Laboratories that run glow and flash assays need a benchtop microplate reader that measures the faint light from each well. It must also add two reagents to the well being read, because a flash fades within seconds. Light from bright neighbours must not count. A hand or a robot gripper loads the plate at the front, and a PC runs the reader. Staff change bottles, prime lines and wipe up spills in room light, with water and 70% ethanol. Opening the reader must not harm the light sensor or leave drives running.

The maker is a small instrument firm with its own assembly and test benches. Suppliers offer moulding, die casting, sheet metal, extrusion, machining, resin casting, printing, rubber, glass, springs, circuit boards and catalogue parts.

| Need | Target or limit |
|---|---|
| Volume, works cost | 300 a year, at most €5,000 each |
| Closed size, less cords | 480 wide, 480 deep, 370 mm high |
| Mass | at most 26 kg |
| Plates | SBS, 127.76 × 85.48 mm; 96 wells at 9 mm or 384 at 4.5 mm |
| Plate height | dosing at 14.35 mm; reading up to 22 mm, lidded |
| Well under the sensor | within 0.3 mm |
| Plate handed out | at least 10 mm clear of anything above it |
| Dosing | at least 0.9 ml per fill, steps of 0.5 µl or less, 50 µl within 5% |
| Light | 400 to 600 nm; at least four user-fitted filters, 12.5 mm across |
| Plate temperature | 37 °C in a room of 20 to 28 °C |
| Dosing with no plate in | 20 ml kept off the mechanism |
| Opening for access | at most 30 N; stays open |
| Connections, safety | 100 to 240 V, IEC C14; RS-232, nine pins; IEC 61010-1 |

# The design

**What the numbers ask**

A 384-well plate spans 23 × 4.5 = 103.5 mm by 15 × 4.5 = 67.5 mm between its outer wells, and every well must come under one sensor. For the jets I allow 3 bar in the dosing line. On a 6.6 mm bore that is 0.3 × 34.2 = 10 N, so with friction I size the pump for 20 N.

**Four choices that set the layout**

| Question | Chosen | Alternative, and why it loses |
|---|---|---|
| What moves? | The plate, on two axes | A moving sensor drags its leads and two filled hoses over 103.5 × 67.5 mm, and needs a sliding light seal of that size |
| Dark chamber | Bolted aluminium plates | In steel of the same thickness its 6.5 kg becomes 19 kg, which leaves 7 kg for everything else |
| Dosing | Syringe and rotary valve | A peristaltic pump pulses, and its dose drifts as the tube wears |
| Front mouldings | Cast resin | Two large injection tools, at an assumed €60,000 each, add €400 per reader in the first year |

The dark chamber sits low. Its lid is a deck that carries the optics, pumps and bottles, all reached under one lifting cover.

**Staying dark with a door in the wall**

Floor and deck each have a 1 mm step inside the walls, so no joint is a straight slit. The plate carrier pushes the door down as it comes out, and two torsion springs return it. Magnets then hold it against 3 mm foam squeezed by 0.8 mm, or 27%. This needs no door motor. Delivery hoses are black, and O-rings close the dosing bores.

**Putting a well in place**

The carrier travels 211 mm front to back and 108 mm across. Screws of 8 mm lead give 8/200 = 0.04 mm a full step, in anti-backlash nuts. The long axis needs about 30 N: 30 × 8/(2π × 0.6) = 64 N mm, from a 550 N mm motor. Stalled at full current, that motor pulls 550 × 2π × 0.6/8 = 259 N, enough to crush a finger caught in the doorway as the carrier goes in. Before release the main board must hold it to about a quarter of its current, which leaves some 65 N, twice the need, but may slow the stage. The model still lacks this current limit.

The nest has 0.74 × 0.82 mm of play, which alone would break the 0.3 mm target. A sprung lever therefore pushes one corner of the plate and seats it against two walls. The lever opens by itself where its tail meets the front wall, in the last 3 mm of the way out.

**One well's light**

A cup with a 6 mm hole hangs about 1 mm over the plate and screens off the neighbours. A 3 mm cup serves 384 wells. The cup lies in a hinged arm whose 9° ramp lets taller plates lift it. An f 20 lens, about 23 mm above the plate, sends the light up nearly parallel. A mirror turns it level through a filter wheel into a side-window photomultiplier. The wheel has five filter seats, and its blank sixth place is the shutter.

**Dosing under the lens**

The lens occupies the space over the well, so two heads come in beside it, 42° off upright and 7° apart. Each syringe works over 30 mm: 34.2 × 30 = 1,026 µl. A 2 mm lead gives 0.01 mm, or 0.34 µl, a full step.

The valve's spring presses about 70 mm² of rotor on its seat with 27 N/mm × 4.5 mm = 121 N. That is 1.7 MPa, against 0.3 MPa of liquid.

**Warmth, spills and mains**

Two 30 W foils on aluminium plates face the microplate from above and below. The chamber's outside is 0.36 m². At an assumed 8 W/m²K, 17 K of warming needs 49 W.

A bulkhead, sealed at its foot, parts the wet deck from the main board and the mains wiring, and the mains supply hangs behind it, higher than the deck. A reed switch at the cover's hinge is to signal the main board to cut the photomultiplier's supply and stop the drives; the model has the switch and its leads, but not yet the circuit. The door has no switch, so the board must also close the wheel's shutter before the plate goes out. Priming needs the cover shut over the heads in the waste vessel, and the room for that is still to be worked out. Paint and foam are to be tested with 70% ethanol.

The cover turns on two 1.2 N m friction hinges. Its weight gives about 1.4 N m, so it stays where it is left.

**Materials and processes at 300 a year**

| Pieces | Material | Process and what it asks |
|---|---|---|
| Cover, fascia, door | Polyurethane | Cast and painted; 4 mm walls on the large two, inserts set in the mould |
| Base pan, rear housing | DC01 steel, 1.5 mm | Laser and bend; one radius, press nuts |
| Bulkhead, cover arms | 5052 aluminium, 4 mm | Laser and bend |
| Pump frames | S235, 3 mm | Laser and bend; reliefs between tabs |
| Bottle holder, pump guards | 304 stainless, 1.5 mm | Laser and bend |
| Chamber, stage and optical blocks | 6061-T6 | Milled, mostly anodised black; round inside corners |
| Legs, lens cell, mirror neck | 6061-T6 | Turned |
| Aperture cups | Acetal | Turned |
| Barrel; piston | Borosilicate glass; PTFE | Drawn and honed; turned |
| Valve body; rotor | PVDF; PTFE | Milled; seat lapped, rotor polished |
| Door and bulkhead seals | Foam | Die cut |

Rails, steppers with their screws, nuts, photomultiplier, lenses, mirror, hinges, heater foils, fan, supply and inlet are catalogue parts. Their tooling is already paid for.

**Order of assembly**

1. Feet, legs, fan, main board, supply and inlet go on the base pan.
2. The chamber floor takes rails, lower heater, bridge and carrier while it is open from above, then the walls and door.
3. The fascia goes on, then the chamber is lowered onto its legs.
4. The deck, with upper heater and aperture arm, closes the chamber.
5. Pumps, bottle holder, optical unit and heads follow, then bulkhead, cover and rear housing.

**Check against the brief**

| Target | Verdict |
|---|---|
| Size | Met: 420 × 425 × 330 mm |
| Mass | Met: 23 kg calculated |
| Plates and wells | Met: 384 wells need +2.25 to −101.25 mm across, and the stage gives +4 to −104; front to back they need −2.25 to +65.25, and it gives −144 to +67 |
| Plate height | Met: a 22 mm plate has 3 mm left under the lifted arm, the tightest place, and 5 mm in the doorway |
| Well within 0.3 mm | To be tested |
| Plate handed out | Met: 11.9 mm clear with the plate at the back of its play, 12.8 mm at the front |
| Fill and step | Met: 1.03 ml, 0.34 µl |
| 50 µl within 5% | To be tested; the pump frame's spring is estimated at 2 µl of the 2.5 µl allowed |
| Light and filters | Met: the photomultiplier responds from 270 to 670 nm and the glass lenses pass 400 to 600 nm; five seats; screening of neighbours to be tested |
| 37 °C | To be tested |
| 20 ml without a plate | To be tested: the tray holds 24 ml, but at the outer column the slanting jet lands on the ledge beside it and has to run back; if it doesn't, the tray must be widened there |
| Opening force | Met: 17 to 22 N worked, depending on the direction of pull |
| Connections | C14 and nine-pin RS-232 met; 100 to 240 V to be tested, as the 24 V supply must be ordered with that full input range |
| IEC 61010-1, stop on opening | To be tested, together with the carrier's pull on a trapped finger |
| Works cost | Not costed; cast fronts and catalogue motion parts help, but parts and assembly hours must be priced before release |

**Trade-offs I accept, and one I don't**

- Changing the aperture cup means undoing three finger nuts and lifting the optical unit off.
- Plates above standard height can be read but not dosed, because they lift the cup out of the jets' aim.
- In a 6.9 mm well the jet meets the wall about 3 mm below the rim, so mixing relies on run-down and shaking. Whether that is quick enough for a flash is open until tested; if not, the heads must stand steeper.
- The heads' collars stand under 3 mm apart, so the front head is drawn first.
- A stalled pump motor pushes about 260 × 2π × 0.37/2 = 300 N. That takes one corner of the frame's neck to about 270 MPa, past S235's 235 MPa, so it may take a small set. Normal dosing gives 18 MPa. This one I don't accept: the main board must hold the pump motor to about half its current, for some 135 MPa, or the neck must be widened. The model has neither yet.

design.py (build123d, millimetres) builds the pieces and their assembly, and ends with product, the parts list, where each made piece names the folder of its shop programs. Its other words: bodies: what moves as one, the first standing still; joins: how the copies of a body hold; joints: a tree, each at 0 in the pose drawn; stops: copies that meet at the end of a range; couples: gears, screws, belts and cables; followers: pushed along until they touch; springs: their two ends; order: each copy with the way it comes from, and how far; show: about six seconds of the product at work; yearly: how many are made in a year; spec: the ratings, loads, sizes and flows of such a product; harnesses: wires and cables with their ends, holds and runs, cut to length. Part 1 of 5:

FILE: design.py
"""Benchtop microplate luminometer with two injectors."""
import math
from build123d import *


UP, DOWN, FRONT, BACK, LEFT, RIGHT = (0, 0, 1), (0, 0, -1), (0, -1, 0), (0, 1, 0), (-1, 0, 0), (1, 0, 0)
SIDES = (-1, 1)
CUT = Mode.SUBTRACT
PITCH = {2.5: 0.45, 3: 0.5, 4: 0.7, 5: 0.8, 6: 1, 12: 1.5}
CLEAR = {2.5: 2.9, 3: 3.4, 4: 4.5, 6: 6.6}


def at(x, y, z, way=UP, across=None):
    """A place whose z axis points the given way: for a screw, the way its head looks."""
    return Location(Plane((x, y, z), x_dir=across, z_dir=way))


def grid(dx, dy, z=0):
    return [Pos(sx * dx / 2, sy * dy / 2, z) for sx in SIDES for sy in SIDES]


def ring(radius, angles, z=0):
    return [Rot(0, 0, a) * Pos(radius, 0, z) for a in angles]


def within(frames, places):
    return [f * p for f in frames for p in places]


def sunk(places, depth):
    return [p * Pos(0, 0, -depth) for p in places]


HERE = [Pos(0, 0, 0)]

# Case
HALF, TOP, BOTTOM, WALL = 210, 330, 23.5, 4
BULGE_Z, BULGE_R = 155, 254  # the front is upright to here, then one arc to the top
CREASE_R, CHIN_R, EDGE_R, SEAM_R = 10, 20, 3, 1
SEAM, SEAM_Y, REAR_SEAM, BAND_TOP, BAND_LOW = 1.5, 6, 2.5, 187, 131
DOOR_X, DOOR_W, DOOR_GAP = 69, 196, 2
LAMP_X, LAMP_Z, DIMPLE_D, DIMPLE_DEEP = -197, 174, 12, 3
LAMP_SEAT = -200.5
FINGER_Y, FINGER_W, FINGER_H, FINGER_DEEP = -125, 44, 16, 6.5  # a recess in each side, under the cover's rim
BOSS_D, INSERT_D, INSERT_L = 12, 6.4, 8

# Base pan and rear housing
SHEET, PAN_Z, PAN_X, PAN_FRONT, PAN_RIM, PAN_LIP = 1.5, 25, 200, -187, 45, 62
PAN_TOP, PANEL_Y, PANEL_X, PANEL_TOP = PAN_Z + SHEET, HALF - SHEET, 206, 326
HOOD_RETURN, HOOD_FLANGE = 32, 18
FOOT_X, FOOT_STUD, FOOT_Y, LEG_D = 152, 12, (-150, 85, 170), 16
FEET = [at(s * FOOT_X, y, PAN_Z, DOWN) for y in FOOT_Y for s in SIDES]
LEGS = [Pos(s * FOOT_X, y, PAN_TOP) for y in FOOT_Y[:2] for s in SIDES]  # each clamps the pan to a foot's steel plate
HOOD_REAR = [at(s * 199, HALF, z, BACK) for s in SIDES for z in (70, 290)]
HOOD_UNDER = [at(s * 187, 30, BOTTOM, DOWN) for s in SIDES]
SUPPLY = at(20, PANEL_Y - SHEET, 250, FRONT, RIGHT)  # behind the bulkhead and above the deck, where no spill reaches
SUPPLY_SIZE, SUPPLY_HOLES, SUPPLY_STEP, TERMINAL_PITCH = (159, 97, 30), (117, 77), 17, 9.5
SUPPLY_SCREWS = [SUPPLY * p * Rot(180, 0, 0) for p in grid(*SUPPLY_HOLES, -SHEET)]
SUPPLY_WASHER = 0.5  # with it a screw enters the supply by the 2 mm that its maker allows
INLET, INLET_CUT = at(160, PANEL_Y, 85, BACK, LEFT), (27.5, 47.5)  # IEC 60320 C14 with fuse and switch
FAN, FAN_S, FAN_T, FAN_HOLES = at(90, PANEL_Y - SHEET, 150, FRONT, RIGHT), 60, 25, 50
FAN_SCREWS = [FAN * p * Rot(180, 0, 0) for p in grid(FAN_HOLES, FAN_HOLES, -SHEET)]
EARTHS, WASHER_T = [Pos(120, 150, PAN_Z), Pos(105, 170, PAN_Z)], 0.8  # for the inlet, and for the chamber
VENT_W, VENT_PITCH, VENT_L = 4, 8, 40
PCB_T, MAIN_SIZE, MAIN_LIFT, SERIAL_X = 1.6, (260, 90), 16, 90
MAIN_BOARD = Pos(-45, PANEL_Y - 2.5 - MAIN_SIZE[1] / 2, PAN_Z + MAIN_LIFT)
MAIN_HOLES = [Pos(x, s * 39, 0) for x in (-124, 0, 124) for s in SIDES]
SERIAL_H, SERIAL_BACK, SERIAL_POSTS = 12.6, 9.12, 25  # D-sub 9, RS-232
SERIAL = MAIN_BOARD * at(SERIAL_X, MAIN_SIZE[1] / 2, PCB_T + SERIAL_H / 2, BACK, LEFT)
SERIAL_PEGS = [SERIAL * at(s * SERIAL_POSTS / 2, -SERIAL_H / 2, -SERIAL_BACK, BACK) for s in SIDES]

# Two-pole switch in the inlet, about the rocker's pivot: in each pole a sprung plunger rides over a see-saw blade and tips it
ROCKER, ROCKER_TILT, ROCKER_HEEL, ROCKER_W, ROCKER_PIN_D = INLET * Pos(0, 14, 2), 9, (8.2, -3), 12.6, 1.8
ROCKER_PINS = [at(0, s * ROCKER_W / 2, 0, (0, s, 0)) for s in SIDES]
POLES, POLE_ROOM, TOWER_D, TOWER_L = [Pos(0, s * 3.5, 0) for s in SIDES], (14, 5, 18), 4.6, 13
FULCRUM, BLADE_TILT, BLADE_W, BLADE_T, BLADE_EARS = 15, 15, 3, 0.6, (1, 5.8)
BLADE_TIP, BLADE_TAIL = -6.7, (3.9, 4)  # should a contact stick, the rocker's tower meets the blade's upturned tail and forces it open
CONTACT, CONTACT_D, BLADE_REST = Pos(-5.5, 0, -0.4), 2, Pos(2.8, 0, 0)
PUSH_D, PUSH_L, PUSH_LIFT = 3, 5, 1.2
PUSH_Z = (BLADE_T + PUSH_D / 2 - FULCRUM * math.cos(math.radians(BLADE_TILT))) / math.cos(math.radians(ROCKER_TILT + BLADE_TILT))
ROCKER_SPRING, ROCKER_RATE = dict(wire=0.3, outer=2.8, free_length=9.5, fitted_length=7), 0.5
ROCKER_OFF, KNIFE_EDGES = ROCKER * Rot(0, -ROCKER_TILT, 0), sunk(POLES, FULCRUM)
ROCKER_PLUNGERS, BLADES = within([ROCKER_OFF], sunk(POLES, -PUSH_Z)), [ROCKER * p * Rot(0, BLADE_TILT, 0) for p in KNIFE_EDGES]

# Dark chamber
FLOOR_Z, FLOOR_T, DECK_Z, DECK_T, STEP, STEP_PLAY = 98, 8, 190, 6, 1, 0.25
ROOM_X, ROOM_FRONT, ROOM_BACK, SIDE_T, FRONT_T = 183, -187, 99, 8, 10
BOX_X, BOX_FRONT, BOX_BACK = ROOM_X + SIDE_T, ROOM_FRONT - FRONT_T, ROOM_BACK + SIDE_T
ROOM_LOW, ROOM_HIGH = FLOOR_Z + FLOOR_T, DECK_Z - DECK_T
WALL_LOW, WALL_HIGH = ROOM_LOW - STEP, ROOM_HIGH + STEP
WALL_X, WALL_Y, WALL_TAP = (-160, -60, 168), (-130, 0), 13
WALL_SPOTS = [(x, y) for y in (ROOM_FRONT - FRONT_T / 2, ROOM_BACK + SIDE_T / 2) for x in WALL_X]
WALL_SPOTS += [(s * (ROOM_X + SIDE_T / 2), y) for s in SIDES for y in WALL_Y]
FLOOR_SCREWS = [at(x, y, FLOOR_Z, DOWN) for x, y in WALL_SPOTS]
DECK_SCREWS = [at(x, y, DECK_Z) for x, y in WALL_SPOTS]
CHAMBER_SCREWS = [Pos(0, 0, ROOM_LOW - PAN_TOP) * p for p in LEGS]
BAND_SCREWS = [at(x, ROOM_FRONT, 168, BACK) for x in (-178, -40, 178)]
CHIN_SCREWS = [at(s * 130, PAN_FRONT + SHEET, 52, BACK) for s in SIDES]
FLANK_SCREWS = [at(s * (PAN_X - SHEET), -20, 37, (-s, 0, 0)) for s in SIDES]
FASCIA_INSERTS = sunk(BAND_SCREWS, FRONT_T) + sunk(CHIN_SCREWS + FLANK_SCREWS, SHEET)
FLOAT_D = 5.7  # the middle band screw places the fascia; the others leave room for the resin's shrinkage
DOORWAY_W, DOORWAY_H, DOORWAY_Z, SEAL_W, SEAL_T = 156, 32, 161, 4, 3
DOORWAY = at(DOOR_X, BOX_FRONT, DOORWAY_Z, FRONT, RIGHT)
GLAND, BOND = at(-174, BOX_BACK, 116, BACK), at(128, BOX_BACK, 118, BACK)

# Door hinge
DOOR_AXIS = Pos(DOOR_X, -204.5, 136.5)
DOOR_BACK, DOOR_OPEN, KNUCKLE, POCKET_W, POCKET_R = -199.2, 97, 6, 28, 3.5
PIN_D, PIN_L, LUG_D, LUG_NOSE, LUG_SEAT, LUG_PLAY = 3, 40, 6, 2.8, 5, 0.3
COIL_WIRE, COIL_R, COIL_PITCH, COIL_TURNS, COIL_LEG, COIL_PRELOAD = 0.9, 2.5, 0.95, 19.75, 12, 120
COIL_L, POCKET_X = COIL_PITCH * COIL_TURNS, DOOR_W / 2 - KNUCKLE - POCKET_W
COIL_X = [s * (POCKET_X + (POCKET_W + LUG_PLAY + LUG_D) / 2) - COIL_L / 2 for s in SIDES]
DOOR_PINS = [at(s * DOOR_W / 2, 0, 0, (s, 0, 0)) for s in SIDES]
TO_WALL, TO_BACK = BOX_FRONT - DOOR_AXIS.position.Y, DOOR_BACK - DOOR_AXIS.position.Y
LUGS = [at(s * (POCKET_X + LUG_PLAY + LUG_D / 2), 0, 0, BACK, RIGHT) for s in SIDES]
LUG_SCREWS = sunk(within([DOOR_AXIS], LUGS), -TO_WALL - FRONT_T)
CATCHES, CATCH_D, CATCH_T, STRIKE_L = [at(s * 91, TO_BACK, 41.5, BACK) for s in SIDES], 5, 3, 8  # magnets draw the door into its foam

# Cover hinges and bulkhead
PLATE_T, BULK_Y, BULK_TOP, BULK_FRONT, WINDOW = 4, 75, 326, 10, (44, 20, 52)
HINGE_X, HINGE_Y, HINGE_W, HINGE_T, BARREL_R, HINGE_HOLES, COVER_OPEN = 116, 50, 40, 5, 5.5, 25, 82
HINGE_Z = BULK_TOP - PLATE_T - BARREL_R
HINGES = [Pos(s * HINGE_X, HINGE_Y, HINGE_Z) for s in SIDES]
HANGING = Rot(90, 0, 0) * Rot(0, 0, 180)  # the moving leaf, with the cover shut
LEAF_SCREWS = [at(s * HINGE_HOLES / 2, HINGE_HOLES / 2, BARREL_R - HINGE_T, DOWN) for s in SIDES]
NECK_R, NECK_TOP, NECK_END, NECK_HOLES = 49.5, TOP - WALL - INSERT_L - HINGE_Z, -90, (-61, -83)
NECK_SCREWS = [at(s * HINGE_HOLES / 2, y, NECK_TOP - PLATE_T, DOWN) for y in NECK_HOLES for s in SIDES]
COVER_INSERTS = within(HINGES, sunk(NECK_SCREWS, PLATE_T))
SWING_R = math.hypot(HINGE_Y - SEAM_Y - REAR_SEAM / 2, TOP - HINGE_Z) + 2  # the cover's sides pass the rear housing's corners by 2
COVER_MAGNET = at(0, -BARREL_R, -32, BACK)  # in the left gooseneck
COVER_SWITCH = HINGES[0] * at(0, BULK_Y - HINGE_Y, COVER_MAGNET.position.Z, FRONT)
WING_SPOTS, WING_HOLE, BULK_GAP = [(26, 178), (60, 156)], 4.1, 2  # close holes, far apart, place the hinge line
WING_PLAY, WING_SLIP = 1, 5.1  # the left wing is screwed tight; the right one slides on shoulder screws
WING_SCREWS = [at(-BOX_X - PLATE_T, y, z, LEFT) for y, z in WING_SPOTS]
WING_PINS = [at(BOX_X, y, z, RIGHT) for y, z in WING_SPOTS]
GROMMET_Z, RIBBON_X, RIBBON_SLOT, GROMMET_D, GROMMET_WALL, GROMMET_LIP = 216, -136, (70, 20), 30, 3, 1
GROMMETS = [at(x, BULK_Y + PLATE_T / 2, GROMMET_Z, BACK) for x in (28, 112)]
RIBBON_GROMMET = at(RIBBON_X, BULK_Y + PLATE_T / 2, GROMMET_Z, BACK, RIGHT)

# Microplate and its nest: ANSI/SLAS (SBS) footprint, 96 wells
SBS_L, SBS_W, SBS_H, SBS_R, SBS_FLANGE, WELL_PITCH = 127.76, 85.48, 14.35, 3.18, 2.41, 9
NEST_L, NEST_W, NEST_Z, NEST_LEAD = 128.5, 86.3, 150, 1.5
READ_X, READ_Y = DOOR_X - 5.5 * WELL_PITCH, -90  # the optical axis; well A1 stands under it
NEST = Pos(DOOR_X, READ_Y - 3.5 * WELL_PITCH, NEST_Z)

# Stage
RAIL_W, RAIL_H, RAIL_PITCH, RAIL_SEAT, CARRIAGE_H, CARRIAGE_HOLES = 12, 8, 25, 3.5, 13, (15, 20)
NEMA17, NEMA11 = (42.3, 31, 3), (28, 23, 2.5)  # side, hole pitch, thread
PILOT_D, LEAD_D, LEAD, NUT_T, NUT_BORE, NUT_HOLES = 22, 8, 8, 3.5, 10.4, 16
Y_TRAVEL, X_TRAVEL = (-144, 67), (-104, 4)
Y_RAIL_L, Y_RAIL_X, X_RAIL_L, Y_SCREW_L, X_SCREW_L = 250, (READ_X - 115, READ_X + 115), 150, 300, 150
Y_RAILS = [at(x, ROOM_FRONT + 1 + Y_RAIL_L / 2, ROOM_LOW, UP, BACK) for x in Y_RAIL_X]
Y_RAIL_SCREWS = within(Y_RAILS, [Pos(k * RAIL_PITCH, 0, RAIL_SEAT) for k in (-4.5, -1.5, 1.5, 4.5)])
BRIDGE_T, BRIDGE_X, NECK_L = 5, (-138, 179), 100
BRIDGE_Y, BRIDGE_Z = NEST.position.Y + NECK_L, ROOM_LOW + CARRIAGE_H + BRIDGE_T
BRIDGE = Pos(0, BRIDGE_Y, BRIDGE_Z)  # on the bridge's top face, under the cross rail
BRIDGE_FRONT, BRIDGE_BACK = ROOM_FRONT - Y_TRAVEL[0] - BRIDGE_Y, ROOM_BACK - Y_TRAVEL[1] - BRIDGE_Y
Y_CARRIAGES = [at(x, -3, -BRIDGE_T - CARRIAGE_H, UP, BACK) for x in Y_RAIL_X]
BRIDGE_SCREWS = within(Y_CARRIAGES, grid(*CARRIAGE_HOLES, CARRIAGE_H + BRIDGE_T))
X_RAIL = Pos(20, 0, 0)
X_RAIL_SCREWS = [X_RAIL * Pos(k * RAIL_PITCH, 0, RAIL_SEAT) for k in (-2.5, -0.5, 0.5, 2.5)]
Y_SCREW_X, Y_SCREW_H, X_SCREW_Y, X_SCREW_H, BLOCK_T, BLOCK_W, BLOCK_H = 164, 12, 32, 25, 12, 28, 37
Y_MOTOR = at(Y_SCREW_X, BOX_BACK, BRIDGE_Z + Y_SCREW_H, FRONT, RIGHT)
Y_BUSH = at(Y_SCREW_X, ROOM_FRONT, BRIDGE_Z + Y_SCREW_H, BACK)
Y_BLOCK = Pos(Y_SCREW_X, 26, 0)
Y_NUT = at(0, -BLOCK_T / 2, Y_SCREW_H, FRONT, UP)
NUT_SCREWS = ring(NUT_HOLES / 2, (0, 180), NUT_T)
BLOCK_SCREWS = [at(s * 9, 0, -BRIDGE_T, DOWN) for s in SIDES]
SADDLE_W, SADDLE_T, SADDLE_Y, MOUNT_T = 38, 9, (-14, X_SCREW_Y - BLOCK_W / 2), 8
MOUNT = Pos(DOOR_X + X_TRAVEL[0] - SADDLE_W / 2 - MOUNT_T / 2, X_SCREW_Y, 0)
MOUNT_SCREWS = [at(0, s * 8, -BRIDGE_T, DOWN) for s in SIDES]
X_MOTOR = at(-MOUNT_T / 2, 0, X_SCREW_H, RIGHT, BACK)
MOTOR_SEAT = 4.5  # of wall left under a motor screw's head
STOP_PIN, STOP_SEAT = Pos(DOOR_X + X_TRAVEL[1] + SADDLE_W / 2 + 2.5, 12, -BRIDGE_T), 5.03
SADDLE = Pos(DOOR_X, 0, 0)
X_NUT = at(-9, X_SCREW_Y, X_SCREW_H, LEFT, UP)
X_MAGNET, Y_MAGNET, HOME_Y = Pos(-3, X_SCREW_Y - 5, BLOCK_H), Pos(0, 0, BLOCK_H), 60
SENSOR_L, SENSOR_GAP = 35, 2
HOME_SENSORS = [Pos(0, HOME_Y, SENSOR_GAP) * BRIDGE * p for p in (SADDLE * X_MAGNET, Y_BLOCK * Y_MAGNET)]
CLIP_D, CLIP_T, CLIP_REACH = 3, 1.2, 9.5
CLIPS = [Pos(-176, -42, ROOM_LOW), BRIDGE * at(-119, 22, 0, UP, LEFT)]
CLIP_SCREW = Pos(CLIP_REACH, 0, 2 * CLIP_T)
LOCK, LOCK_L, LOCK_GAP, LOCK_DEEP = Pos(174, BRIDGE_Y - 12, ROOM_LOW), 25, 2, 5  # for transport a screw in the bridge is run down into the floor
LOCK_PLUG = Pos(0, 0, DECK_Z - ROOM_LOW) * LOCK  # shuts the hole for its key

# Plate carrier and clamp, about the middle of the plate's base
CARRIER_X, CARRIER_FRONT, CARRIER_BACK, CARRIER_FLOOR, CARRIER_RIM, CARRIER_NOSE = 74, -53, 95, 4, 6, 2
GRIP_X, RIM_END, LEVER_ROOM = 25, (47, 56), 90
TRAY, TRAY_DEEP = (122, 80), 2.5  # catches 24 ml and comes out with the carrier to be wiped
CARRIER_SCREWS = [Pos(0, NECK_L, 0) * p for p in grid(*CARRIAGE_HOLES)]
PIVOT, LEVER_T, SHOULDER_L, LEVER_RANGE = Pos(37, 76, 0), 5.8, 6, (0, 6)
NOSE = SBS_L / 2 + SBS_W / 2 - (2 - math.sqrt(2)) * SBS_R  # x + y of the face that presses the plate's corner
TAIL_Y = ROOM_FRONT - Y_TRAVEL[0] - NEST.position.Y - 3  # the tail meets the front wall in the last 3 mm
POST_SPAN, POST_D, POST_NECK, POST_L, SPRING_Z, HOOK_WIRE = 28, 3, 2, 12, 10, 0.6
POSTS = [Pos(30 + x, 52, 1) for x in (0, POST_SPAN)]
CLAMP_SPRING = dict(wire=HOOK_WIRE, outer=5, active_coils=22, free_length=22, fitted_length=POST_SPAN + POST_NECK + HOOK_WIRE, ends="hooks")

# Incubator
HEATER_SIZE, HEATER_T, HEATER_GAP, HEATER_EYE, FOIL_T, HEATER_CABLE = (156, 150), 2, 4, 54, 1, 4.8
FOIL_SIZE, FOIL_TAIL = (130, 120), 80
HEATERS = [Pos(READ_X, READ_Y, ROOM_LOW + HEATER_GAP + HEATER_T) * Rot(0, 180, 0), Pos(READ_X, READ_Y, ROOM_HIGH - HEATER_GAP - HEATER_T)]
HEATER_SCREWS = [p * Rot(180, 0, 0) for p in grid(142, 134)]
HEATER_LEADS = [HEATERS[0] * Pos(0, 52, HEATER_T + FOIL_T), HEATERS[1] * at(0, FOIL_TAIL, HEATER_T + FOIL_T / 2, BACK, RIGHT)]
HEATER_GLAND = HEATER_LEADS[0] * Pos(0, 0, HEATER_GAP - FOIL_T + FLOOR_T)
AIR_SENSOR = Pos(103, -4, 176.5)

# Aperture arm, about its hinge: it hangs 1 over a plain plate, and taller ware, up to 25, lifts it by its ramp
ARM_AXIS, RAMP, RAMP_W, RAMP_DROP, HEEL, ARM_LIFT = Pos(READ_X, -175, 180.5), 9, 48, 5, 10, 8.85
EAR_X, EAR_ROOM, EAR_PIN, EAR_PIN_L, APERTURE_GAP = 26, 0.8, 2, 10, 1
EAR_PINS = [at(s * (EAR_X + SHEET + 0.3), 0, 0, (s, 0, 0)) for s in SIDES]
ARM_SCREWS = [Pos(s * 10, 0, DECK_Z - ARM_AXIS.position.Z) for s in SIDES]
SLOPE, GAP_SCREW_L = math.radians(RAMP), 16
GAP_SCREW = Pos(0, 2 - HEEL, (SHEET - RAMP_DROP) / math.cos(SLOPE) + (HEEL - 0.5) * math.tan(SLOPE))  # its tip, on the heel, sets the gap
EYE = ARM_AXIS.inverse() * Pos(READ_X, READ_Y, NEST_Z + SBS_H + APERTURE_GAP)
APERTURES, APERTURE_MOUTH = (6, 3), 8  # a cup for 96 wells and one for 384; they are changed through the deck's port, with the optical unit lifted off
CUP_D, CUP_FLANGE, CUP_H, GUTTER_R, GUTTER_W, GUTTER_Z = 37, 40, 3, 13, 8, 1  # the gutter lies under both tips

# Round lid of the port through which the chamber is wiped and a plate is freed
DISC, DISC_D, DISC_T, DISC_HOLE, DISC_STEP = Pos(114, -70, DECK_Z), 92, 3, 76, 2
DISC_SCREWS = ring(42, (70, 250), DISC_T)

# Opening in the deck, through which the upper heater's leads come up, and the white block beside it
OPENING, OPENING_SIZE = Pos(29, 47, DECK_Z), (50, 38)
TROUGH, TROUGH_SIZE, TROUGH_H, TROUGH_FLOOR = OPENING * Pos(0, 0, -DECK_T), (65, 46), 12, 2  # shuts the opening against light
TROUGH_SCREWS = [at(s * 28.7, 0, -TROUGH_H, DOWN) for s in SIDES]
TROUGH_INLET = at(READ_X - OPENING.position.X, -TROUGH_SIZE[1] / 2, -4, FRONT)  # sealed with black neutral-cure silicone
KEEPER, KEEPER_SIZE, KEEPER_H = Pos(-31, 47, DECK_Z), (60, 42), 18
KEEPER_SCREWS = [at(s * 24, 15, -DECK_T, DOWN) for s in SIDES]
SPARE_CUP = Pos(0, -10, -0.1)  # slid under the block

# Optical unit, about the optical axis on the deck. Light rises to the mirror, then runs level through neck and wheel to the tube
OPTICS = Pos(READ_X, READ_Y, DECK_Z)
WELL_Z = NEST_Z + SBS_H - DECK_Z
BASE_T, BASE_LEFT, BASE_FRONT, BASE_BACK = 6, -98, -40, 61
STUDS, STUD_L = [Pos(-62, -33, 0), Pos(-62, 50, 0), Pos(37, 30.5, 0)], 20
NUT_H, GRIP_H, GRIP_D, STEM_D = 96, 26, 10, 7
CELL_D, CELL_T, STUB_D, STUB_H, LIGHT_D = 54, 5, 16, 4, 10  # the lens cell centres the unit in the deck's port
CELL_SCREWS = [at(s * 9, s * 7, -CELL_T, DOWN) for s in SIDES]
LENS_D, LENS_EDGE, LENS_Z, LENS_R = 12, 1.5, -4, (20, 15.5)  # radii of the biconvex f 20 and the plano-convex f 30

# Filter wheel, upright in its housing: z runs from the back plate toward the front
HOUSING_R, HOUSING_H, HOUSING_FOOT, FOOT_W, SHOULDER_R, WHEEL_PLATE_T = 42, 17, 40, 48, 14, 6
WHEEL_D, WHEEL_T, WHEEL_Z, HUB_D, HUB_H, SHAFT_D, SHAFT_L, SHAFT_FLATS, HOUSING_ROOM = 68, 5, 2, 14, 7, 5, 20, 3, 8
PLACE_R, LIGHT_ANGLE, INDEX_R = 26, 285, 29
LIGHT, HATCH, INDEX = (Pos(ring(r, [LIGHT_ANGLE + a])[0].position) for r, a in ((PLACE_R, 0), (PLACE_R, -120), (INDEX_R, 150)))
WHEEL = at(-LIGHT.position.X, BASE_BACK - WHEEL_PLATE_T, BASE_T + HOUSING_FOOT, FRONT, RIGHT)
BEAM_Z, HOUSING_Y = (WHEEL * LIGHT).position.Z, WHEEL.position.Y - HOUSING_H
WHEEL_MOTOR, WHEEL_MOTOR_SCREWS = Pos(0, 0, -WHEEL_PLATE_T), grid(NEMA11[1], NEMA11[1], 3 - WHEEL_PLATE_T)
SET_SCREW = at(SHAFT_FLATS / 2 + 5, 0, WHEEL_Z + WHEEL_T + HUB_H / 2, RIGHT)
INDEX_MAGNET = INDEX * at(0, 0, WHEEL_Z, DOWN)
FILTERS, FILTER_SEAT, FILTER_DEEP, NOTCH_D = ring(PLACE_R, range(LIGHT_ANGLE, LIGHT_ANGLE + 300, 60), WHEEL_Z + WHEEL_T), 12.6, 4, 3.5
NOTCHES = within(FILTERS, ring(6.5, (90, 270)))  # for tweezers
HOUSING_SCREWS = ring(HOUSING_R - 3.5, (70, 190, 310), HOUSING_H)
FOOT_SCREWS = [at(s * 19, -HOUSING_FOOT - BASE_T, 12, FRONT) for s in SIDES]
PLUG, PLUG_D, PLUG_WAIST, KNOB_D, KNOB_L = HATCH * Pos(0, 0, HOUSING_H), 18, 16, 14, 35
KNOB = PLUG * at(0, PLUG_WAIST / 2 + KNOB_L, -4.5, BACK)  # its tip locks the plug of the filter hatch
BRACKET_X, BRACKET_TIP, BRACKET_BACK = (-9, 8.5), 10, -22
SENSOR_SCREWS = [Pos(x, 35.5, HOUSING_H + SHEET) for x in (-4.5, 4)]
SENSOR_SEAT = INDEX * at(0, 0, BRACKET_BACK, DOWN)

# Mirror block, its slanted cap and its round neck
MIRROR_W, MIRROR_Y, MIRROR_TOP, CAP_L, CAP_T, MIRROR_NECK_D = 27, (-13, 25), 35, 26, 3, 19
MIRROR_D, MIRROR_T, SPIGOT_D, SPIGOT_L, CORD, CORD_SEAT = 15, 3, 15, 3, 1, 0.8  # an O-ring presses the mirror on its seat
MIRROR = at(0, 0, BEAM_Z, (0, -1, 1), RIGHT)
CAP = MIRROR * Pos(0, 0, MIRROR_T + CORD_SEAT)
CAP_SCREWS = [Pos(s * 10.2, 0, CAP_T) for s in SIDES]
MIRROR_NECK, MIRROR_NECK_L, RELAY_Z = at(0, MIRROR_Y[1], BEAM_Z, BACK), HOUSING_Y - MIRROR_Y[1] - CORD_SEAT, 11

DETECTOR_X, DETECTOR_W, DETECTOR_H, PMT_D, PMT_L, CAN_D, CAN_L = (-50, 15), 26, 20, 15, 60, 32, 44
PMT = at(DETECTOR_X[0], BASE_BACK + 16, BEAM_Z, LEFT, BACK)
PMT_SCREW = PMT * at(-PMT_D / 2 - 8, 0, -5, LEFT)
DETECTOR_SCREWS = [LIGHT * Pos(-26, -5, 0), LIGHT * Pos(10, 5, 0)]

# Two boards, one plugged on the other
LINK_SIZE, LINK_LIFT, AMP_SIZE, AMP_LIFT = (68, 64), 6, (46, 56), 11
LINK_BOARD = Pos(-62, 5, BASE_T + LINK_LIFT)
AMP_PLACE = Pos((LINK_SIZE[0] - AMP_SIZE[0]) / 2, 0, 0)
AMP_BOARD, AMP_HOLES = LINK_BOARD * AMP_PLACE * Pos(0, 0, PCB_T + AMP_LIFT), grid(37, 47)
LINK_HOLES, HEADER_X = within([AMP_PLACE], AMP_HOLES), -27
STACK, STACK_ROWS, STACK_PITCH = Pos(0, 23, 0), 10, 2.54

# Shield: a channel with one tall side, and an angled wing round the third finger nut
SHIELD_X, SHIELD_TOP, CHANNEL_W, CHANNEL_LIP, CHANNEL_END, SHIELD_ARCH = 31, 74, 16, 35, -4, 33
SHIELD_SCREWS = [at(14, HOUSING_Y - SHEET, z, FRONT) for z in (44, 69)]
SHIELD_WING_X, SHIELD_WING_Y, SHIELD_WING_LOW = 46, (-16, 4, 16), 41
SHIELD_WING_SCREWS = [at(SHIELD_X - SHEET / 2, -9, z, LEFT) for z in (48, 67)]

# Dispensing heads, side by side, measured from the throat of the aperture at which they aim
BEARING, SLANT, SPLAY, TIP_D, TIP_BORE, TIP_END = 22, 42, 3.5, 1.6, 0.5, 23.5
GUIDE, AIM = Rot(0, 0, BEARING), Pos(0, 0, WELL_Z + 0.8) * Rot(0, SLANT, 0)
HEADS = [AIM * Rot(s * SPLAY, 0, 0) for s in SIDES]
HEAD_STEM_D, HEAD_STEM_BORE, HEAD_STEM_ENDS, NOSE_D, NOSE_TIP, NOSE_L = 6, 2, (50, 123), 5.15, 3.7, 16
SLEEVE_D, SLEEVE_ENDS, COLLAR_D, COLLAR_ENDS, HEAD_OUT = 9, (114, 138), 10, (103, 111), 42
GUIDE_W, GUIDE_BACK, GUIDE_FACE, SOCKET_D, SOCKET_MOUTH, SOCKET_TOP, TIP_WAY = 18, 19, 12, 5.2, 6.5, 64, 10.5
GUIDE_SCREWS = [at(42.5, s * 4.5, 0, DOWN) for s in SIDES]
SOCKET_END = HEAD_STEM_ENDS[0] + 0.3 * (SOCKET_D - NOSE_TIP)  # the nose seats in the drill's cone
HEAD_RING, HEAD_RING_D = 57, 3.5  # its O-ring holds a head in its bore and shuts light out
PORT_D, PORT_PITCH, PORT_DEEP = 6.35, 0.907, 7.5  # 1/4-28 UNF, flat floor
HEAD_PORT, FERRULE_L = Pos(0, 0, SLEEVE_ENDS[1]), 3  # the hose's fitting presses on the tip's ferrule
TIP_TOP = SLEEVE_ENDS[1] - PORT_DEEP

# Syringe pumps beyond the heads, about the foot of the frame beside the syringe; x runs to the back.
# Each finds home, empty, at a Hall sensor and works 0.5 short of its stops
PUMPS = [Pos(x, -10, DECK_Z) * Rot(0, 0, 90) for x in (45, 142)]
FRAME_T, FRAME_X, FRAME_SPLIT, FRAME_FOOT, FRAME_H, SHELF_Z, SHELF_L = 3, (-14, 81), 33, 26, 84, 60, 49
FRAME_NECK = (36.5, 64)  # carries the valve against the stalled motor
FRAME_SCREWS = [Pos(x, 16, FRAME_T) for x in (-7, 16)]
PUMP_RAIL_L, PUMP_SCREW_X, SYRINGE_Y, PUMP_SCREW_L, PUMP_LEAD, STROKE = 75, 58, -27, 58, 2, 31
PUMP_RAIL = at(0, 0, 1 + PUMP_RAIL_L / 2, FRONT, UP)
PUMP_RAIL_SCREWS = [PUMP_RAIL * Pos(k * RAIL_PITCH, 0, RAIL_SEAT) for k in (-1, 0, 1)]
PUMP_CARRIAGE = at(0, 0, 24.5, FRONT, UP)
PUMP_MOTOR, MOTOR_FLOAT = at(PUMP_SCREW_X, SYRINGE_Y, SHELF_Z, DOWN, RIGHT), 0.9  # tightened in its slots where the nut has centred it
SLIDE_X, SLIDE_FRONT, SLIDE_T, SLIDE_H, ARM_H, ARM_HOLE = (-14, 69), -38, 7, 37, 13, 10
SLIDE_SCREWS = within([PUMP_CARRIAGE], grid(*CARRIAGE_HOLES, CARRIAGE_H + SLIDE_T))
PUMP_NUT = at(PUMP_SCREW_X, SYRINGE_Y, ARM_H, UP, (1, 1, 0))
PUMP_MAGNET = at(24, -CARRIAGE_H, ARM_H / 2, BACK)
PUMP_HOME = Pos(0, 0, STROKE - 0.5) * PUMP_MAGNET
PUMP_SENSOR = PUMP_HOME * Pos(0, 0, CARRIAGE_H + FRAME_T)
GUARD_GAP, GUARD_H, GUARD_FOOT_X, GUARD_FOOT_Y = 2, STROKE + 3, (16, 40), -27  # keeps fingers from under the slide
GUARD_SCREWS = [Pos(x, GUARD_FOOT_Y - 5, SHEET) for x in (GUARD_FOOT_X[0] + 5, GUARD_FOOT_X[1] - 5)]
BARREL_D, BORE_D, BARREL_ENDS, PLUNGER_D, PISTON_L = 10, 6.6, (46, 90), 5, 12  # 1 ml
BARREL_RING_D = 7  # an O-ring on the glass's end keeps the reagent from the cap's cement
SYRINGE, PISTON_Z, PISTON_TAP = Pos(0, SYRINGE_Y, 0), BARREL_ENDS[1] + CORD_SEAT - STROKE - PISTON_L, 7
LIP_D, LIP_Z, LIP_RING_D, LIP_GLAND = 6.68, PISTON_Z + 2, 4, 1.4  # an O-ring inside the piston's thin lip keeps it on the glass, cold or warm
PLUNGER_SCREW = at(0, SYRINGE_Y - PLUNGER_D / 2 - 8, ARM_H - ARM_HOLE / 2, FRONT)

# Shear valves: the spring presses the rotor's land of 70 mm2 on its seat with 120 N; a steel driver takes torque and stops
VALVE_X, VALVE_Z, VALVE_S, VALVE_R, VALVE_L, SEAT, DUCT_D, PORT_R, GROOVE_R = 29, 111, 32, 4.5, 45, 23, 1.5, 5.5, 3
LAND_D, ROTOR_S, ROTOR_T, DRIVER_D, DRIVER_HUB, DRIVER_Z = 10, 11, 3.5, 20, 9.6, (10, 17.5, 21.5)
VALVE = at(VALVE_X, SYRINGE_Y, VALVE_Z, LEFT, FRONT)
PORTS = [Pos(s * PORT_R, 0, VALVE_L) for s in SIDES]  # from the bottle, to the head
DUCTS = [at(s * GROOVE_R, 0, SEAT, (s * (GROOVE_R - PORT_R), 0, SEAT + PORT_DEEP - VALVE_L)) for s in SIDES]
SYRINGE_PORT = at(0, -VALVE_S / 2, VALVE_X, FRONT)
VALVE_PIN = at(0, DRIVER_D / 2 - 1.8, sum(DRIVER_Z[1:]) / 2, BACK)
VALVE_SCREWS = grid(NEMA11[1], NEMA11[1], 29)
THRUST_D, THRUST_T = 16, 5
SPRING_SEAT = 2 - FRAME_T + THRUST_T  # a thrust bearing on the motor's pilot
VALVE_SPRING = dict(wire=2, outer=14, active_coils=3, free_length=18, fitted_length=DRIVER_Z[1] - SPRING_SEAT, ends="closed")

# Two reagent bottles, and the wide waste vessel in which the heads stand for priming
HOLDER, HOLDER_X, HOLDER_W, HOLDER_H, HOLDER_FOOT = Pos(86, -148, DECK_Z), (-33, 108), 60, 26, 16
VESSEL_D, VESSEL_H, BOTTLE_D, BOTTLE_H = 50, 50, 35, 62
BOTTLES, BOTTLE_PORT = [Pos(x, 0, 0) for x in (47, 86)], Pos(0, 0, BOTTLE_H)
HOLDER_LEG_X = (65, 85)  # two legs stand on the deck under its free end
HOLDER_SCREWS = [Pos(HOLDER_X[0] - 10, y, SHEET) for y in (-22, 8)]

# Wiring: where the harnesses are tied, each along its mount's x, and the piece that the mount sticks to
TIE_H = 4.6
TIES = {
    "deck": (at(GROMMETS[1].position.X, 38, DECK_Z, UP, BACK), "Deck-1"),
    **{f"wall {k}": (at(g.position.X, BOX_BACK, 150, BACK, DOWN), "Rear wall-1") for k, g in enumerate(GROMMETS, 1)},
    **{f"pump {k}": (p * at(FRAME_X[1] - 11, FRAME_T, FRAME_H - 10, BACK, DOWN), f"Pump frame-{k}") for k, p in enumerate(PUMPS, 1)},
    **{f"fascia {k}": (at(WALL - HALF, y, 140, RIGHT, BACK), "Fascia-1") for k, y in enumerate((-130, -20), 1)},
    "side": (at(-BOX_X, 85, 140, LEFT, BACK), "Side wall-1"), "panel": (at(140, PANEL_Y - SHEET, 170, FRONT, UP), "Base pan-1"),
    "floor": (at(-172, 30, ROOM_LOW, UP, BACK), "Chamber floor-1"), "under": (at(0, 70, FLOOR_Z, DOWN, BACK), "Chamber floor-1"),
    "24 V": (at(56, BOX_BACK, 172, BACK, DOWN), "Rear wall-1"), "switch": (at(-88, BOX_BACK, 150, BACK, DOWN), "Rear wall-1"),
    "row": (at(85, BOX_BACK, 115, BACK, LEFT), "Rear wall-1"), "bulkhead": (at(-90, BULK_Y + PLATE_T, 250, BACK, DOWN), "Bulkhead-1"),
}


# ---------------------------------------------------------------- features
def block(x0, x1, y0, y1, z0, z1, mode=Mode.ADD):
    with Locations(((x0 + x1) / 2, (y0 + y1) / 2, (z0 + z1) / 2)):
        Box(abs(x1 - x0), abs(y1 - y0), abs(z1 - z0), mode=mode)


def rod(places, d, low, high, mode=Mode.ADD):
    with Locations(*[p * Pos(0, 0, (low + high) / 2) for p in places]):
        Cylinder(d / 2, high - low, mode=mode)


def drill(places, d, depth):
    rod(places, d, -depth, 0, CUT)


def tap(places, d, depth, pitch=None):
    """A blind thread, its core drilled three pitches deeper."""
    pitch = pitch or PITCH[d]
    drill(places, d, depth)
    drill(places, d - pitch, depth + 3 * pitch)


def counterbore(places, d, depth, head=6, above=30):
    drill(places, CLEAR[d], depth)
    rod(places, head, 0, above, CUT)


def countersink(places, d, depth):
    """For ISO 10642 heads."""
    drill(places, CLEAR[d], depth)
    with Locations(*places):
        Cone(0, 1.13 * d, 1.13 * d, align=(Align.CENTER, Align.CENTER, Align.MAX), mode=CUT)


def port(places, depth=PORT_DEEP):
    drill(places, PORT_D, PORT_DEEP - 1.5)
    drill(places, 5.45, depth)


def slab(place, w, h, radius, low, high):
    with BuildPart() as part:
        with BuildSketch(Plane(place).offset(low)):
            RectangleRounded(w, h, radius)
        extrude(amount=high - low)
    return part.part


def turned(*points):
    """A half section (radius, z), revolved."""
    with BuildPart() as part:
        with BuildSketch(Plane.XZ):
            with BuildLine():
                Polyline(*points, close=True)
            make_face()
        revolve(axis=Axis.Z)
    return part.part


def bent(t, plane, start, end, *points):
    """Sheet along a centre line, bent to an inside radius of one thickness."""
    with BuildPart() as part:
        with BuildSketch(plane.offset(start)):
            with BuildLine():
                FilletPolyline(*points, radius=1.5 * t)
            trace(line_width=t)
        extrude(amount=end - start, dir=plane.z_dir)
    return part.part


def tube(outer, inner, low, high):
    return turned((inner / 2, low), (outer / 2, low), (outer / 2, high), (inner / 2, high))


def hexagon(flats, low, high):
    with BuildPart() as part:
        with BuildSketch(Plane.XY.offset(low)):
            RegularPolygon(flats / 2, 6, major_radius=False)
        extrude(amount=high - low)
    return part.part


ACROSS_Y = Plane((0, 0, 0), x_dir=RIGHT, z_dir=FRONT)  # sections in x and z


# ---------------------------------------------------------------- case
def front_y(z, inset=0):
    return BULGE_R - HALF - math.sqrt((BULGE_R - inset) ** 2 - (z - BULGE_Z) ** 2)


def case_form(inset=0):
    """The outside of the front mouldings, or with an inset the room in them."""
    top, low, front, rear = TOP - inset, BOTTOM + inset, inset - HALF, SEAM_Y - REAR_SEAM / 2 + inset
    with BuildPart() as form:
        with BuildSketch(Plane.YZ) as side:
            with BuildLine():
                Polyline((front_y(top, inset), top), (rear, top), (rear, low), (front, low), (front, BULGE_Z))
                RadiusArc((front, BULGE_Z), (front_y(top, inset), top), BULGE_R - inset)
            make_face()
            fillet(side.vertices().group_by(Axis.Y)[-1].sort_by(Axis.X)[0], CREASE_R - inset)
            fillet(side.vertices().group_by(Axis.Y)[0].sort_by(Axis.X)[0], CHIN_R - inset)
        extrude(amount=HALF - inset, both=True)
        flanks = [e for f in form.faces().filter_by(Axis.X) for e in f.edges() if e.center().Y < rear - 1]
        fillet(flanks, SEAM_R if inset else EDGE_R)
    return form.part


def make_insert():
    r, waist = INSERT_D / 2, INSERT_D / 2 - 0.6
    return turned((2, 0), (r, 0), (r, -3), (waist, -3), (waist, -5), (r, -5), (r, -INSERT_L), (0, -INSERT_L), (0, 0.5 - INSERT_L), (2, 0.5 - INSERT_L))


def leave_room_for_inserts(places):
    drill(places, INSERT_D - 1.2, INSERT_L)
    add([p * make_insert() for p in places], mode=CUT)


def make_cover():
    with BuildPart() as cover:
        add(case_form())
        split(bisect_by=Plane.XY.offset(BAND_TOP + SEAM / 2))
        fillet([e for e in cover.faces().sort_by(Axis.Z)[0].edges() if e.center().Y < 0], SEAM_R)
        add(case_form(WALL), mode=CUT)
        rod([at(0, HINGE_Y, HINGE_Z, RIGHT)], 2 * SWING_R, -HALF, HALF, CUT)
        rod(COVER_INSERTS, BOSS_D, -INSERT_L - 1, 0)
        leave_room_for_inserts(COVER_INSERTS)
    return cover.part


def make_fascia():
    top, notch = BAND_TOP - SEAM / 2, DOOR_W / 2 + DOOR_GAP
    lamp = [at(LAMP_X, front_y(LAMP_Z), LAMP_Z, FRONT)]
    seat = front_y(LAMP_Z) - LAMP_SEAT
    with BuildPart() as room:
        add(case_form(WALL))
        split(bisect_by=Plane.XY.offset(top - WALL), keep=Keep.BOTTOM)
    with BuildPart() as groove:  # the line under the band
        block(-HALF, HALF, -HALF, HALF, BAND_LOW - SEAM / 2, BAND_LOW + SEAM / 2)
        add(slab(Pos(0, 0, BAND_LOW), 2 * (HALF - SEAM), 2 * (HALF - SEAM), EDGE_R - SEAM, -SEAM, SEAM), mode=CUT)
    with BuildPart() as fascia:
        add(case_form())
        split(bisect_by=Plane.XY.offset(top), keep=Keep.BOTTOM)
        fillet([e for e in fascia.faces().sort_by(Axis.Z)[-1].edges() if e.center().Y < 0], SEAM_R)
        add([room.part, groove.part], mode=CUT)
        block(-BOX_X - 1, BOX_X + 1, BOX_FRONT - 1, HALF, top - WALL, top, CUT)  # the ledge lies round the chamber
        block(-PAN_X - 0.5, PAN_X + 0.5, PAN_FRONT - 1, HALF, BOTTOM, BOTTOM + WALL, CUT)
        block(DOOR_X - notch, DOOR_X + notch, -HALF, BOX_FRONT, BAND_LOW - SEAM / 2, top, CUT)
        for s in SIDES:
            block(s * (HALF - 7), s * (HALF - 2), -170, -155, top, top + SEAM)  # pads on which the cover rests
            block(s * (HALF - FINGER_DEEP - 2.5), s * (HALF - 2), WALL - HALF - 0.5, FINGER_Y + FINGER_W / 2 + WALL, top - FINGER_H - WALL, top - 1)
            add(slab(at(s * HALF, FINGER_Y, top, (s, 0, 0), BACK), FINGER_W, 2 * FINGER_H, 8, -FINGER_DEEP, 0), mode=CUT)
        for place in FASCIA_INSERTS[:-2]:
            rod([place], BOSS_D, WALL / 2 + 0.5 - HALF - place.position.Y, 0)
        for s, (x, y, z) in zip(SIDES, (place.position for place in FASCIA_INSERTS[-2:])):  # ribs that tie the sides to the pan
            block(x, s * (HALF - WALL + 1), WALL + 1 - HALF, y + BOSS_D / 2, z - 5, z + 5)
        leave_room_for_inserts(FASCIA_INSERTS)
        rod(lamp, DIMPLE_D + 2, seat, -WALL / 2)
        drill(lamp, 5.1, -seat)
        add(lamp[0] * turned((0, 1), (DIMPLE_D / 2 + 1, 1), (DIMPLE_D / 2 - DIMPLE_DEEP, -DIMPLE_DEEP), (0, -DIMPLE_DEEP)), mode=CUT)
    return fascia.part


def door_casting():
    """About its hinge line."""
    y, z = DOOR_AXIS.position.Y, DOOR_AXIS.position.Z
    with BuildPart() as door:
        add(DOOR_AXIS.inverse() * case_form())
        block(-DOOR_W / 2, DOOR_W / 2, -HALF, DOOR_BACK - y, BAND_LOW + 1 - z, BAND_TOP - 1 - z, Mode.INTERSECT)
        sill = door.edges().filter_by(Axis.X).group_by(Axis.Z)[0].sort_by(Axis.Y)
        fillet(sill[-1], 5)
        fillet(door.edges().filter_by(Axis.X).group_by(Axis.Z)[0].sort_by(Axis.Y)[0], 2.5)
        fillet(door.faces().sort_by(Axis.Z)[-1].edges().sort_by(Axis.Y)[0], SEAM_R)
        for s in SIDES:  # pockets for lug and spring, flared so that the open door lies on the fascia
            with BuildSketch(Plane.YZ.offset(s * (POCKET_X + POCKET_W / 2))):
                Polygon((-POCKET_R, POCKET_R), (-POCKET_R, -1.5), (-POCKET_R - 2, -7.5), (10, -7.5), (10, POCKET_R), align=None)
            extrude(amount=POCKET_W / 2, both=True, mode=CUT)
        drill(CATCHES, CATCH_D + 0.1, CATCH_T)
    return door.part


def make_door():
    with BuildPart() as door:
        add(door_casting())
        drill(DOOR_PINS, PIN_D + 0.05, PIN_L)
        drill([at(x + COIL_L, COIL_R, POCKET_R, DOWN) for x in COIL_X], 1.1, COIL_LEG - POCKET_R + 1)
    return door.part


def make_door_lug():
    r, foot = LUG_D / 2, TO_WALL + LUG_SEAT
    with BuildPart() as lug:
        add(turned((0, -LUG_NOSE), (r - 1.8, -LUG_NOSE), (r, 1.8 - LUG_NOSE), (r, foot), (0, foot)))
        rod([at(0, 0, 0, RIGHT)], PIN_D + 0.1, -r, r, CUT)
        tap([Pos(0, 0, foot)], 3, 6)
    return lug.part


def make_door_spring():
    with BuildPart() as spring:
        add(Rot(0, 90, 0) * tube(2 * COIL_R + COIL_WIRE, 2 * COIL_R - COIL_WIRE, -COIL_WIRE / 2, COIL_L + COIL_WIRE / 2))
        rod([at(0, 0, COIL_R, BACK), at(COIL_L, COIL_R, 0)], COIL_WIRE - 0.02, 0, COIL_LEG)
    return spring.part


def make_door_seal():
    with BuildPart() as seal:
        with BuildSketch():
            RectangleRounded(DOORWAY_W + 2 * SEAL_W, DOORWAY_H + 2 * SEAL_W, 2 * SEAL_W)
            RectangleRounded(DOORWAY_W, DOORWAY_H, SEAL_W, mode=CUT)
        extrude(amount=SEAL_T)
    return seal.part


def vents(place, count, length=VENT_L):
    return [slab(place * Pos((k - (count - 1) / 2) * VENT_PITCH, 0, 0), VENT_W, length, VENT_W / 2 - 0.1, -5, 5) for k in range(count)]


def make_pan():
    t, mid = SHEET, PAN_Z + SHEET / 2
    with BuildPart() as pan:
        add(bent(t, Plane.YZ, 5 - PAN_X, PAN_X - 5, (PAN_FRONT + t / 2, PAN_LIP), (PAN_FRONT + t / 2, mid), (PANEL_Y - t / 2, mid), (PANEL_Y - t / 2, PANEL_TOP)))
        add(bent(t, ACROSS_Y, 5 - PANEL_Y, -PAN_FRONT - 5, (t / 2 - PAN_X, PAN_RIM), (t / 2 - PAN_X, mid), (PAN_X - t / 2, mid), (PAN_X - t / 2, PAN_RIM)))
        block(-PANEL_X, PANEL_X, PANEL_Y - t, PANEL_Y, PAN_RIM + 5, PANEL_TOP)
        drill(FEET[:4], CLEAR[6], t)
        drill(FEET[4:], 8.7, t)  # press nuts M6
        drill(sunk(HOOD_REAR + HOOD_UNDER, t), 5.4, t)  # press nuts M4
        drill(sunk(within([MAIN_BOARD], MAIN_HOLES), MAIN_LIFT - t), 4.2, t)
        drill(SUPPLY_SCREWS, CLEAR[3], t)
        drill(FAN_SCREWS, CLEAR[4], t)
        drill(CHIN_SCREWS + FLANK_SCREWS, FLOAT_D, t)
        rod(EARTHS, 4, 0, t, CUT)
        add([slab(INLET, *INLET_CUT, 2, -t, 0), slab(SERIAL, 32, 13, 2, -5, 5)], mode=CUT)
        add(vents(FAN, 7) + vents(at(-100, PANEL_Y, 110, BACK, RIGHT), 12) + vents(Pos(0, -140, PAN_Z), 16), mode=CUT)
    return pan.part

def make_hood():
    t, front = SHEET, SEAM_Y + REAR_SEAM / 2
    x, top, low, rear = HALF - t / 2, TOP - t / 2, BOTTOM + t / 2, HALF - t / 2
    with BuildPart() as hood:
        add(bent(t, ACROSS_Y, 4 - HALF, -front, (HOOD_RETURN - HALF, low), (-x, low), (-x, top), (x, top), (x, low), (HALF - HOOD_RETURN, low)))
        add(bent(t, Plane.YZ, 4 - HALF, HALF - 4, (front, top), (rear, top), (rear, TOP - HOOD_FLANGE)))
        for s in SIDES:
            add(bent(t, Plane.XY, BOTTOM + 4, TOP - HOOD_FLANGE - 1, (s * x, front), (s * x, rear), (s * (HALF - HOOD_FLANGE), rear)))
        drill(HOOD_REAR + HOOD_UNDER, CLEAR[4], t)
    return hood.part


def make_leg():
    length = FLOOR_Z - PAN_TOP
    with BuildPart() as leg:
        rod(HERE, LEG_D, 0, length)
        chamfer(leg.edges().filter_by(GeomType.CIRCLE), 0.5)
        tap([at(0, 0, length), at(0, 0, 0, DOWN)], 6, 14)
    return leg.part


def make_bulkhead():
    t = PLATE_T
    y, low = BULK_Y + t / 2, DECK_Z + BULK_GAP
    left, right = -BOX_X - t / 2, BOX_X + WING_PLAY + t / 2
    wing, wing_low = WING_SPOTS[0][0] - 10, WING_SPOTS[1][1] - 8
    with BuildPart() as bulkhead:
        add(bent(t, Plane.XY, low, BULK_TOP - 2 * t - 2, (left, wing), (left, y), (right, y), (right, wing)))
        add(bent(t, Plane.YZ, t + 2 - BOX_X, BOX_X - t - 2, (y, low), (y, BULK_TOP - t / 2), (BULK_FRONT, BULK_TOP - t / 2)))
        for s, x in zip(SIDES, (left, right)):
            block(x - t / 2, x + t / 2, wing, BULK_Y - t - 3, wing_low, low)
            add(slab(Pos(s * HINGE_X, (WINDOW[1] + WINDOW[2]) / 2, BULK_TOP), WINDOW[0], WINDOW[2] - WINDOW[1], 2, -t, 0), mode=CUT)
        drill(WING_SCREWS, WING_HOLE, t)
        rod(WING_PINS, WING_SLIP, 0, SHOULDER_L, CUT)
        drill([COVER_SWITCH], 5, t)  # M5 x 0.5
        drill(within(HINGES, LEAF_SCREWS), 4, HINGE_T + t)
        rod(GROMMETS, GROMMET_D, -t, t, CUT)
        add(slab(RIBBON_GROMMET, *RIBBON_SLOT, 6, -t, t), mode=CUT)
    return bulkhead.part


def make_bulkhead_seal():
    """Keeps what is spilt on the deck from the electronics."""
    return slab(Pos(0, BULK_Y + PLATE_T / 2, DECK_Z), 2 * BOX_X, 2 * SEAL_W, 1, 0, SEAL_T)


def make_gooseneck():
    """About the hinge line: it reaches round the rear housing's edge."""
    t, back = PLATE_T, -BARREL_R - PLATE_T / 2
    with BuildPart() as neck:
        add(bent(t, Plane.YZ, -HINGE_W / 2, HINGE_W / 2, (back, -6), (back, -NECK_R), (-NECK_R, -NECK_R), (-NECK_R, NECK_TOP - t / 2), (NECK_END, NECK_TOP - t / 2)))
        drill(within([HANGING], LEAF_SCREWS), 4, HINGE_T + t)
        drill(NECK_SCREWS, CLEAR[4], t)
        drill([COVER_MAGNET], 4.1, t)
    return neck.part


# ---------------------------------------------------------------- dark chamber
def stepped_plate(outside, rebate, inside):
    block(-BOX_X, BOX_X, BOX_FRONT, BOX_BACK, outside, rebate)
    block(STEP_PLAY - ROOM_X, ROOM_X - STEP_PLAY, ROOM_FRONT + STEP_PLAY, ROOM_BACK - STEP_PLAY, rebate, inside)


def heater_holes(k, thickness):
    drill(within([HEATERS[k]], sunk(HEATER_SCREWS, HEATER_T + HEATER_GAP)), 3, thickness)


def make_floor():
    with BuildPart() as floor:
        stepped_plate(FLOOR_Z, WALL_LOW, ROOM_LOW)
        drill(FLOOR_SCREWS, CLEAR[4], FLOOR_T)
        countersink(CHAMBER_SCREWS, 6, FLOOR_T)
        drill(sunk(Y_RAIL_SCREWS, RAIL_SEAT), 3, FLOOR_T)
        drill([CLIPS[0] * CLIP_SCREW], 4, 2 * FLOOR_T)
        drill([LOCK], 4.2, LOCK_DEEP)
        heater_holes(0, FLOOR_T)
        drill([HEATER_GLAND], 12, FLOOR_T)
    return floor.part


def make_deck():
    with BuildPart() as deck:
        stepped_plate(DECK_Z, WALL_HIGH, ROOM_HIGH)
        drill(DECK_SCREWS, CLEAR[4], DECK_T)
        drill([OPTICS], CELL_D + 0.1, DECK_T)
        drill([DISC], DISC_HOLE, DECK_T)
        add(slab(OPENING, *OPENING_SIZE, 3.2, -DECK_T, 0), mode=CUT)
        drill(within([DISC], DISC_SCREWS) + within([TROUGH], TROUGH_SCREWS), 3, TROUGH_H + DECK_T)
        drill([LOCK_PLUG], 6, DECK_T)
        drill(within([OPTICS], STUDS) + within(PUMPS, FRAME_SCREWS + GUARD_SCREWS) + within([HOLDER], HOLDER_SCREWS), 4, 2 * DECK_T)
        drill(within([ARM_AXIS], ARM_SCREWS) + within([KEEPER], KEEPER_SCREWS), CLEAR[3], DECK_T)
        rod([ARM_AXIS * GAP_SCREW], 3, 0, GAP_SCREW_L, CUT)
        rod(HOME_SENSORS + [AIR_SENSOR], 5, 0, SENSOR_L, CUT)  # M5 x 0.5
        heater_holes(1, DECK_T)
    return deck.part


def make_port_disc():
    with BuildPart() as disc:
        rod(HERE, DISC_D, 0, DISC_T)
        rod(HERE, DISC_HOLE - 0.4, -DISC_STEP, 0)
        drill(DISC_SCREWS, CLEAR[3], DISC_T)
    return disc.part


def make_lead_trough():
    with BuildPart() as trough:
        add(slab(HERE[0], *TROUGH_SIZE, 4, -TROUGH_H, 0))
        add(slab(HERE[0], *OPENING_SIZE, 3.2, TROUGH_FLOOR - TROUGH_H, 0), mode=CUT)
        drill(TROUGH_SCREWS, CLEAR[3], TROUGH_H)
        drill([TROUGH_INLET], 5, 5)
    return trough.part


def make_cup_keeper():
    with BuildPart() as keeper:
        add(slab(HERE[0], *KEEPER_SIZE, 1.5, 0, KEEPER_H))
        add(slab(SPARE_CUP, CUP_FLANGE + 1, CUP_FLANGE + 1, 8, 0, CUP_H + 0.5), mode=CUT)
        tap(sunk(KEEPER_SCREWS, DECK_T), 3, 11)
    return keeper.part
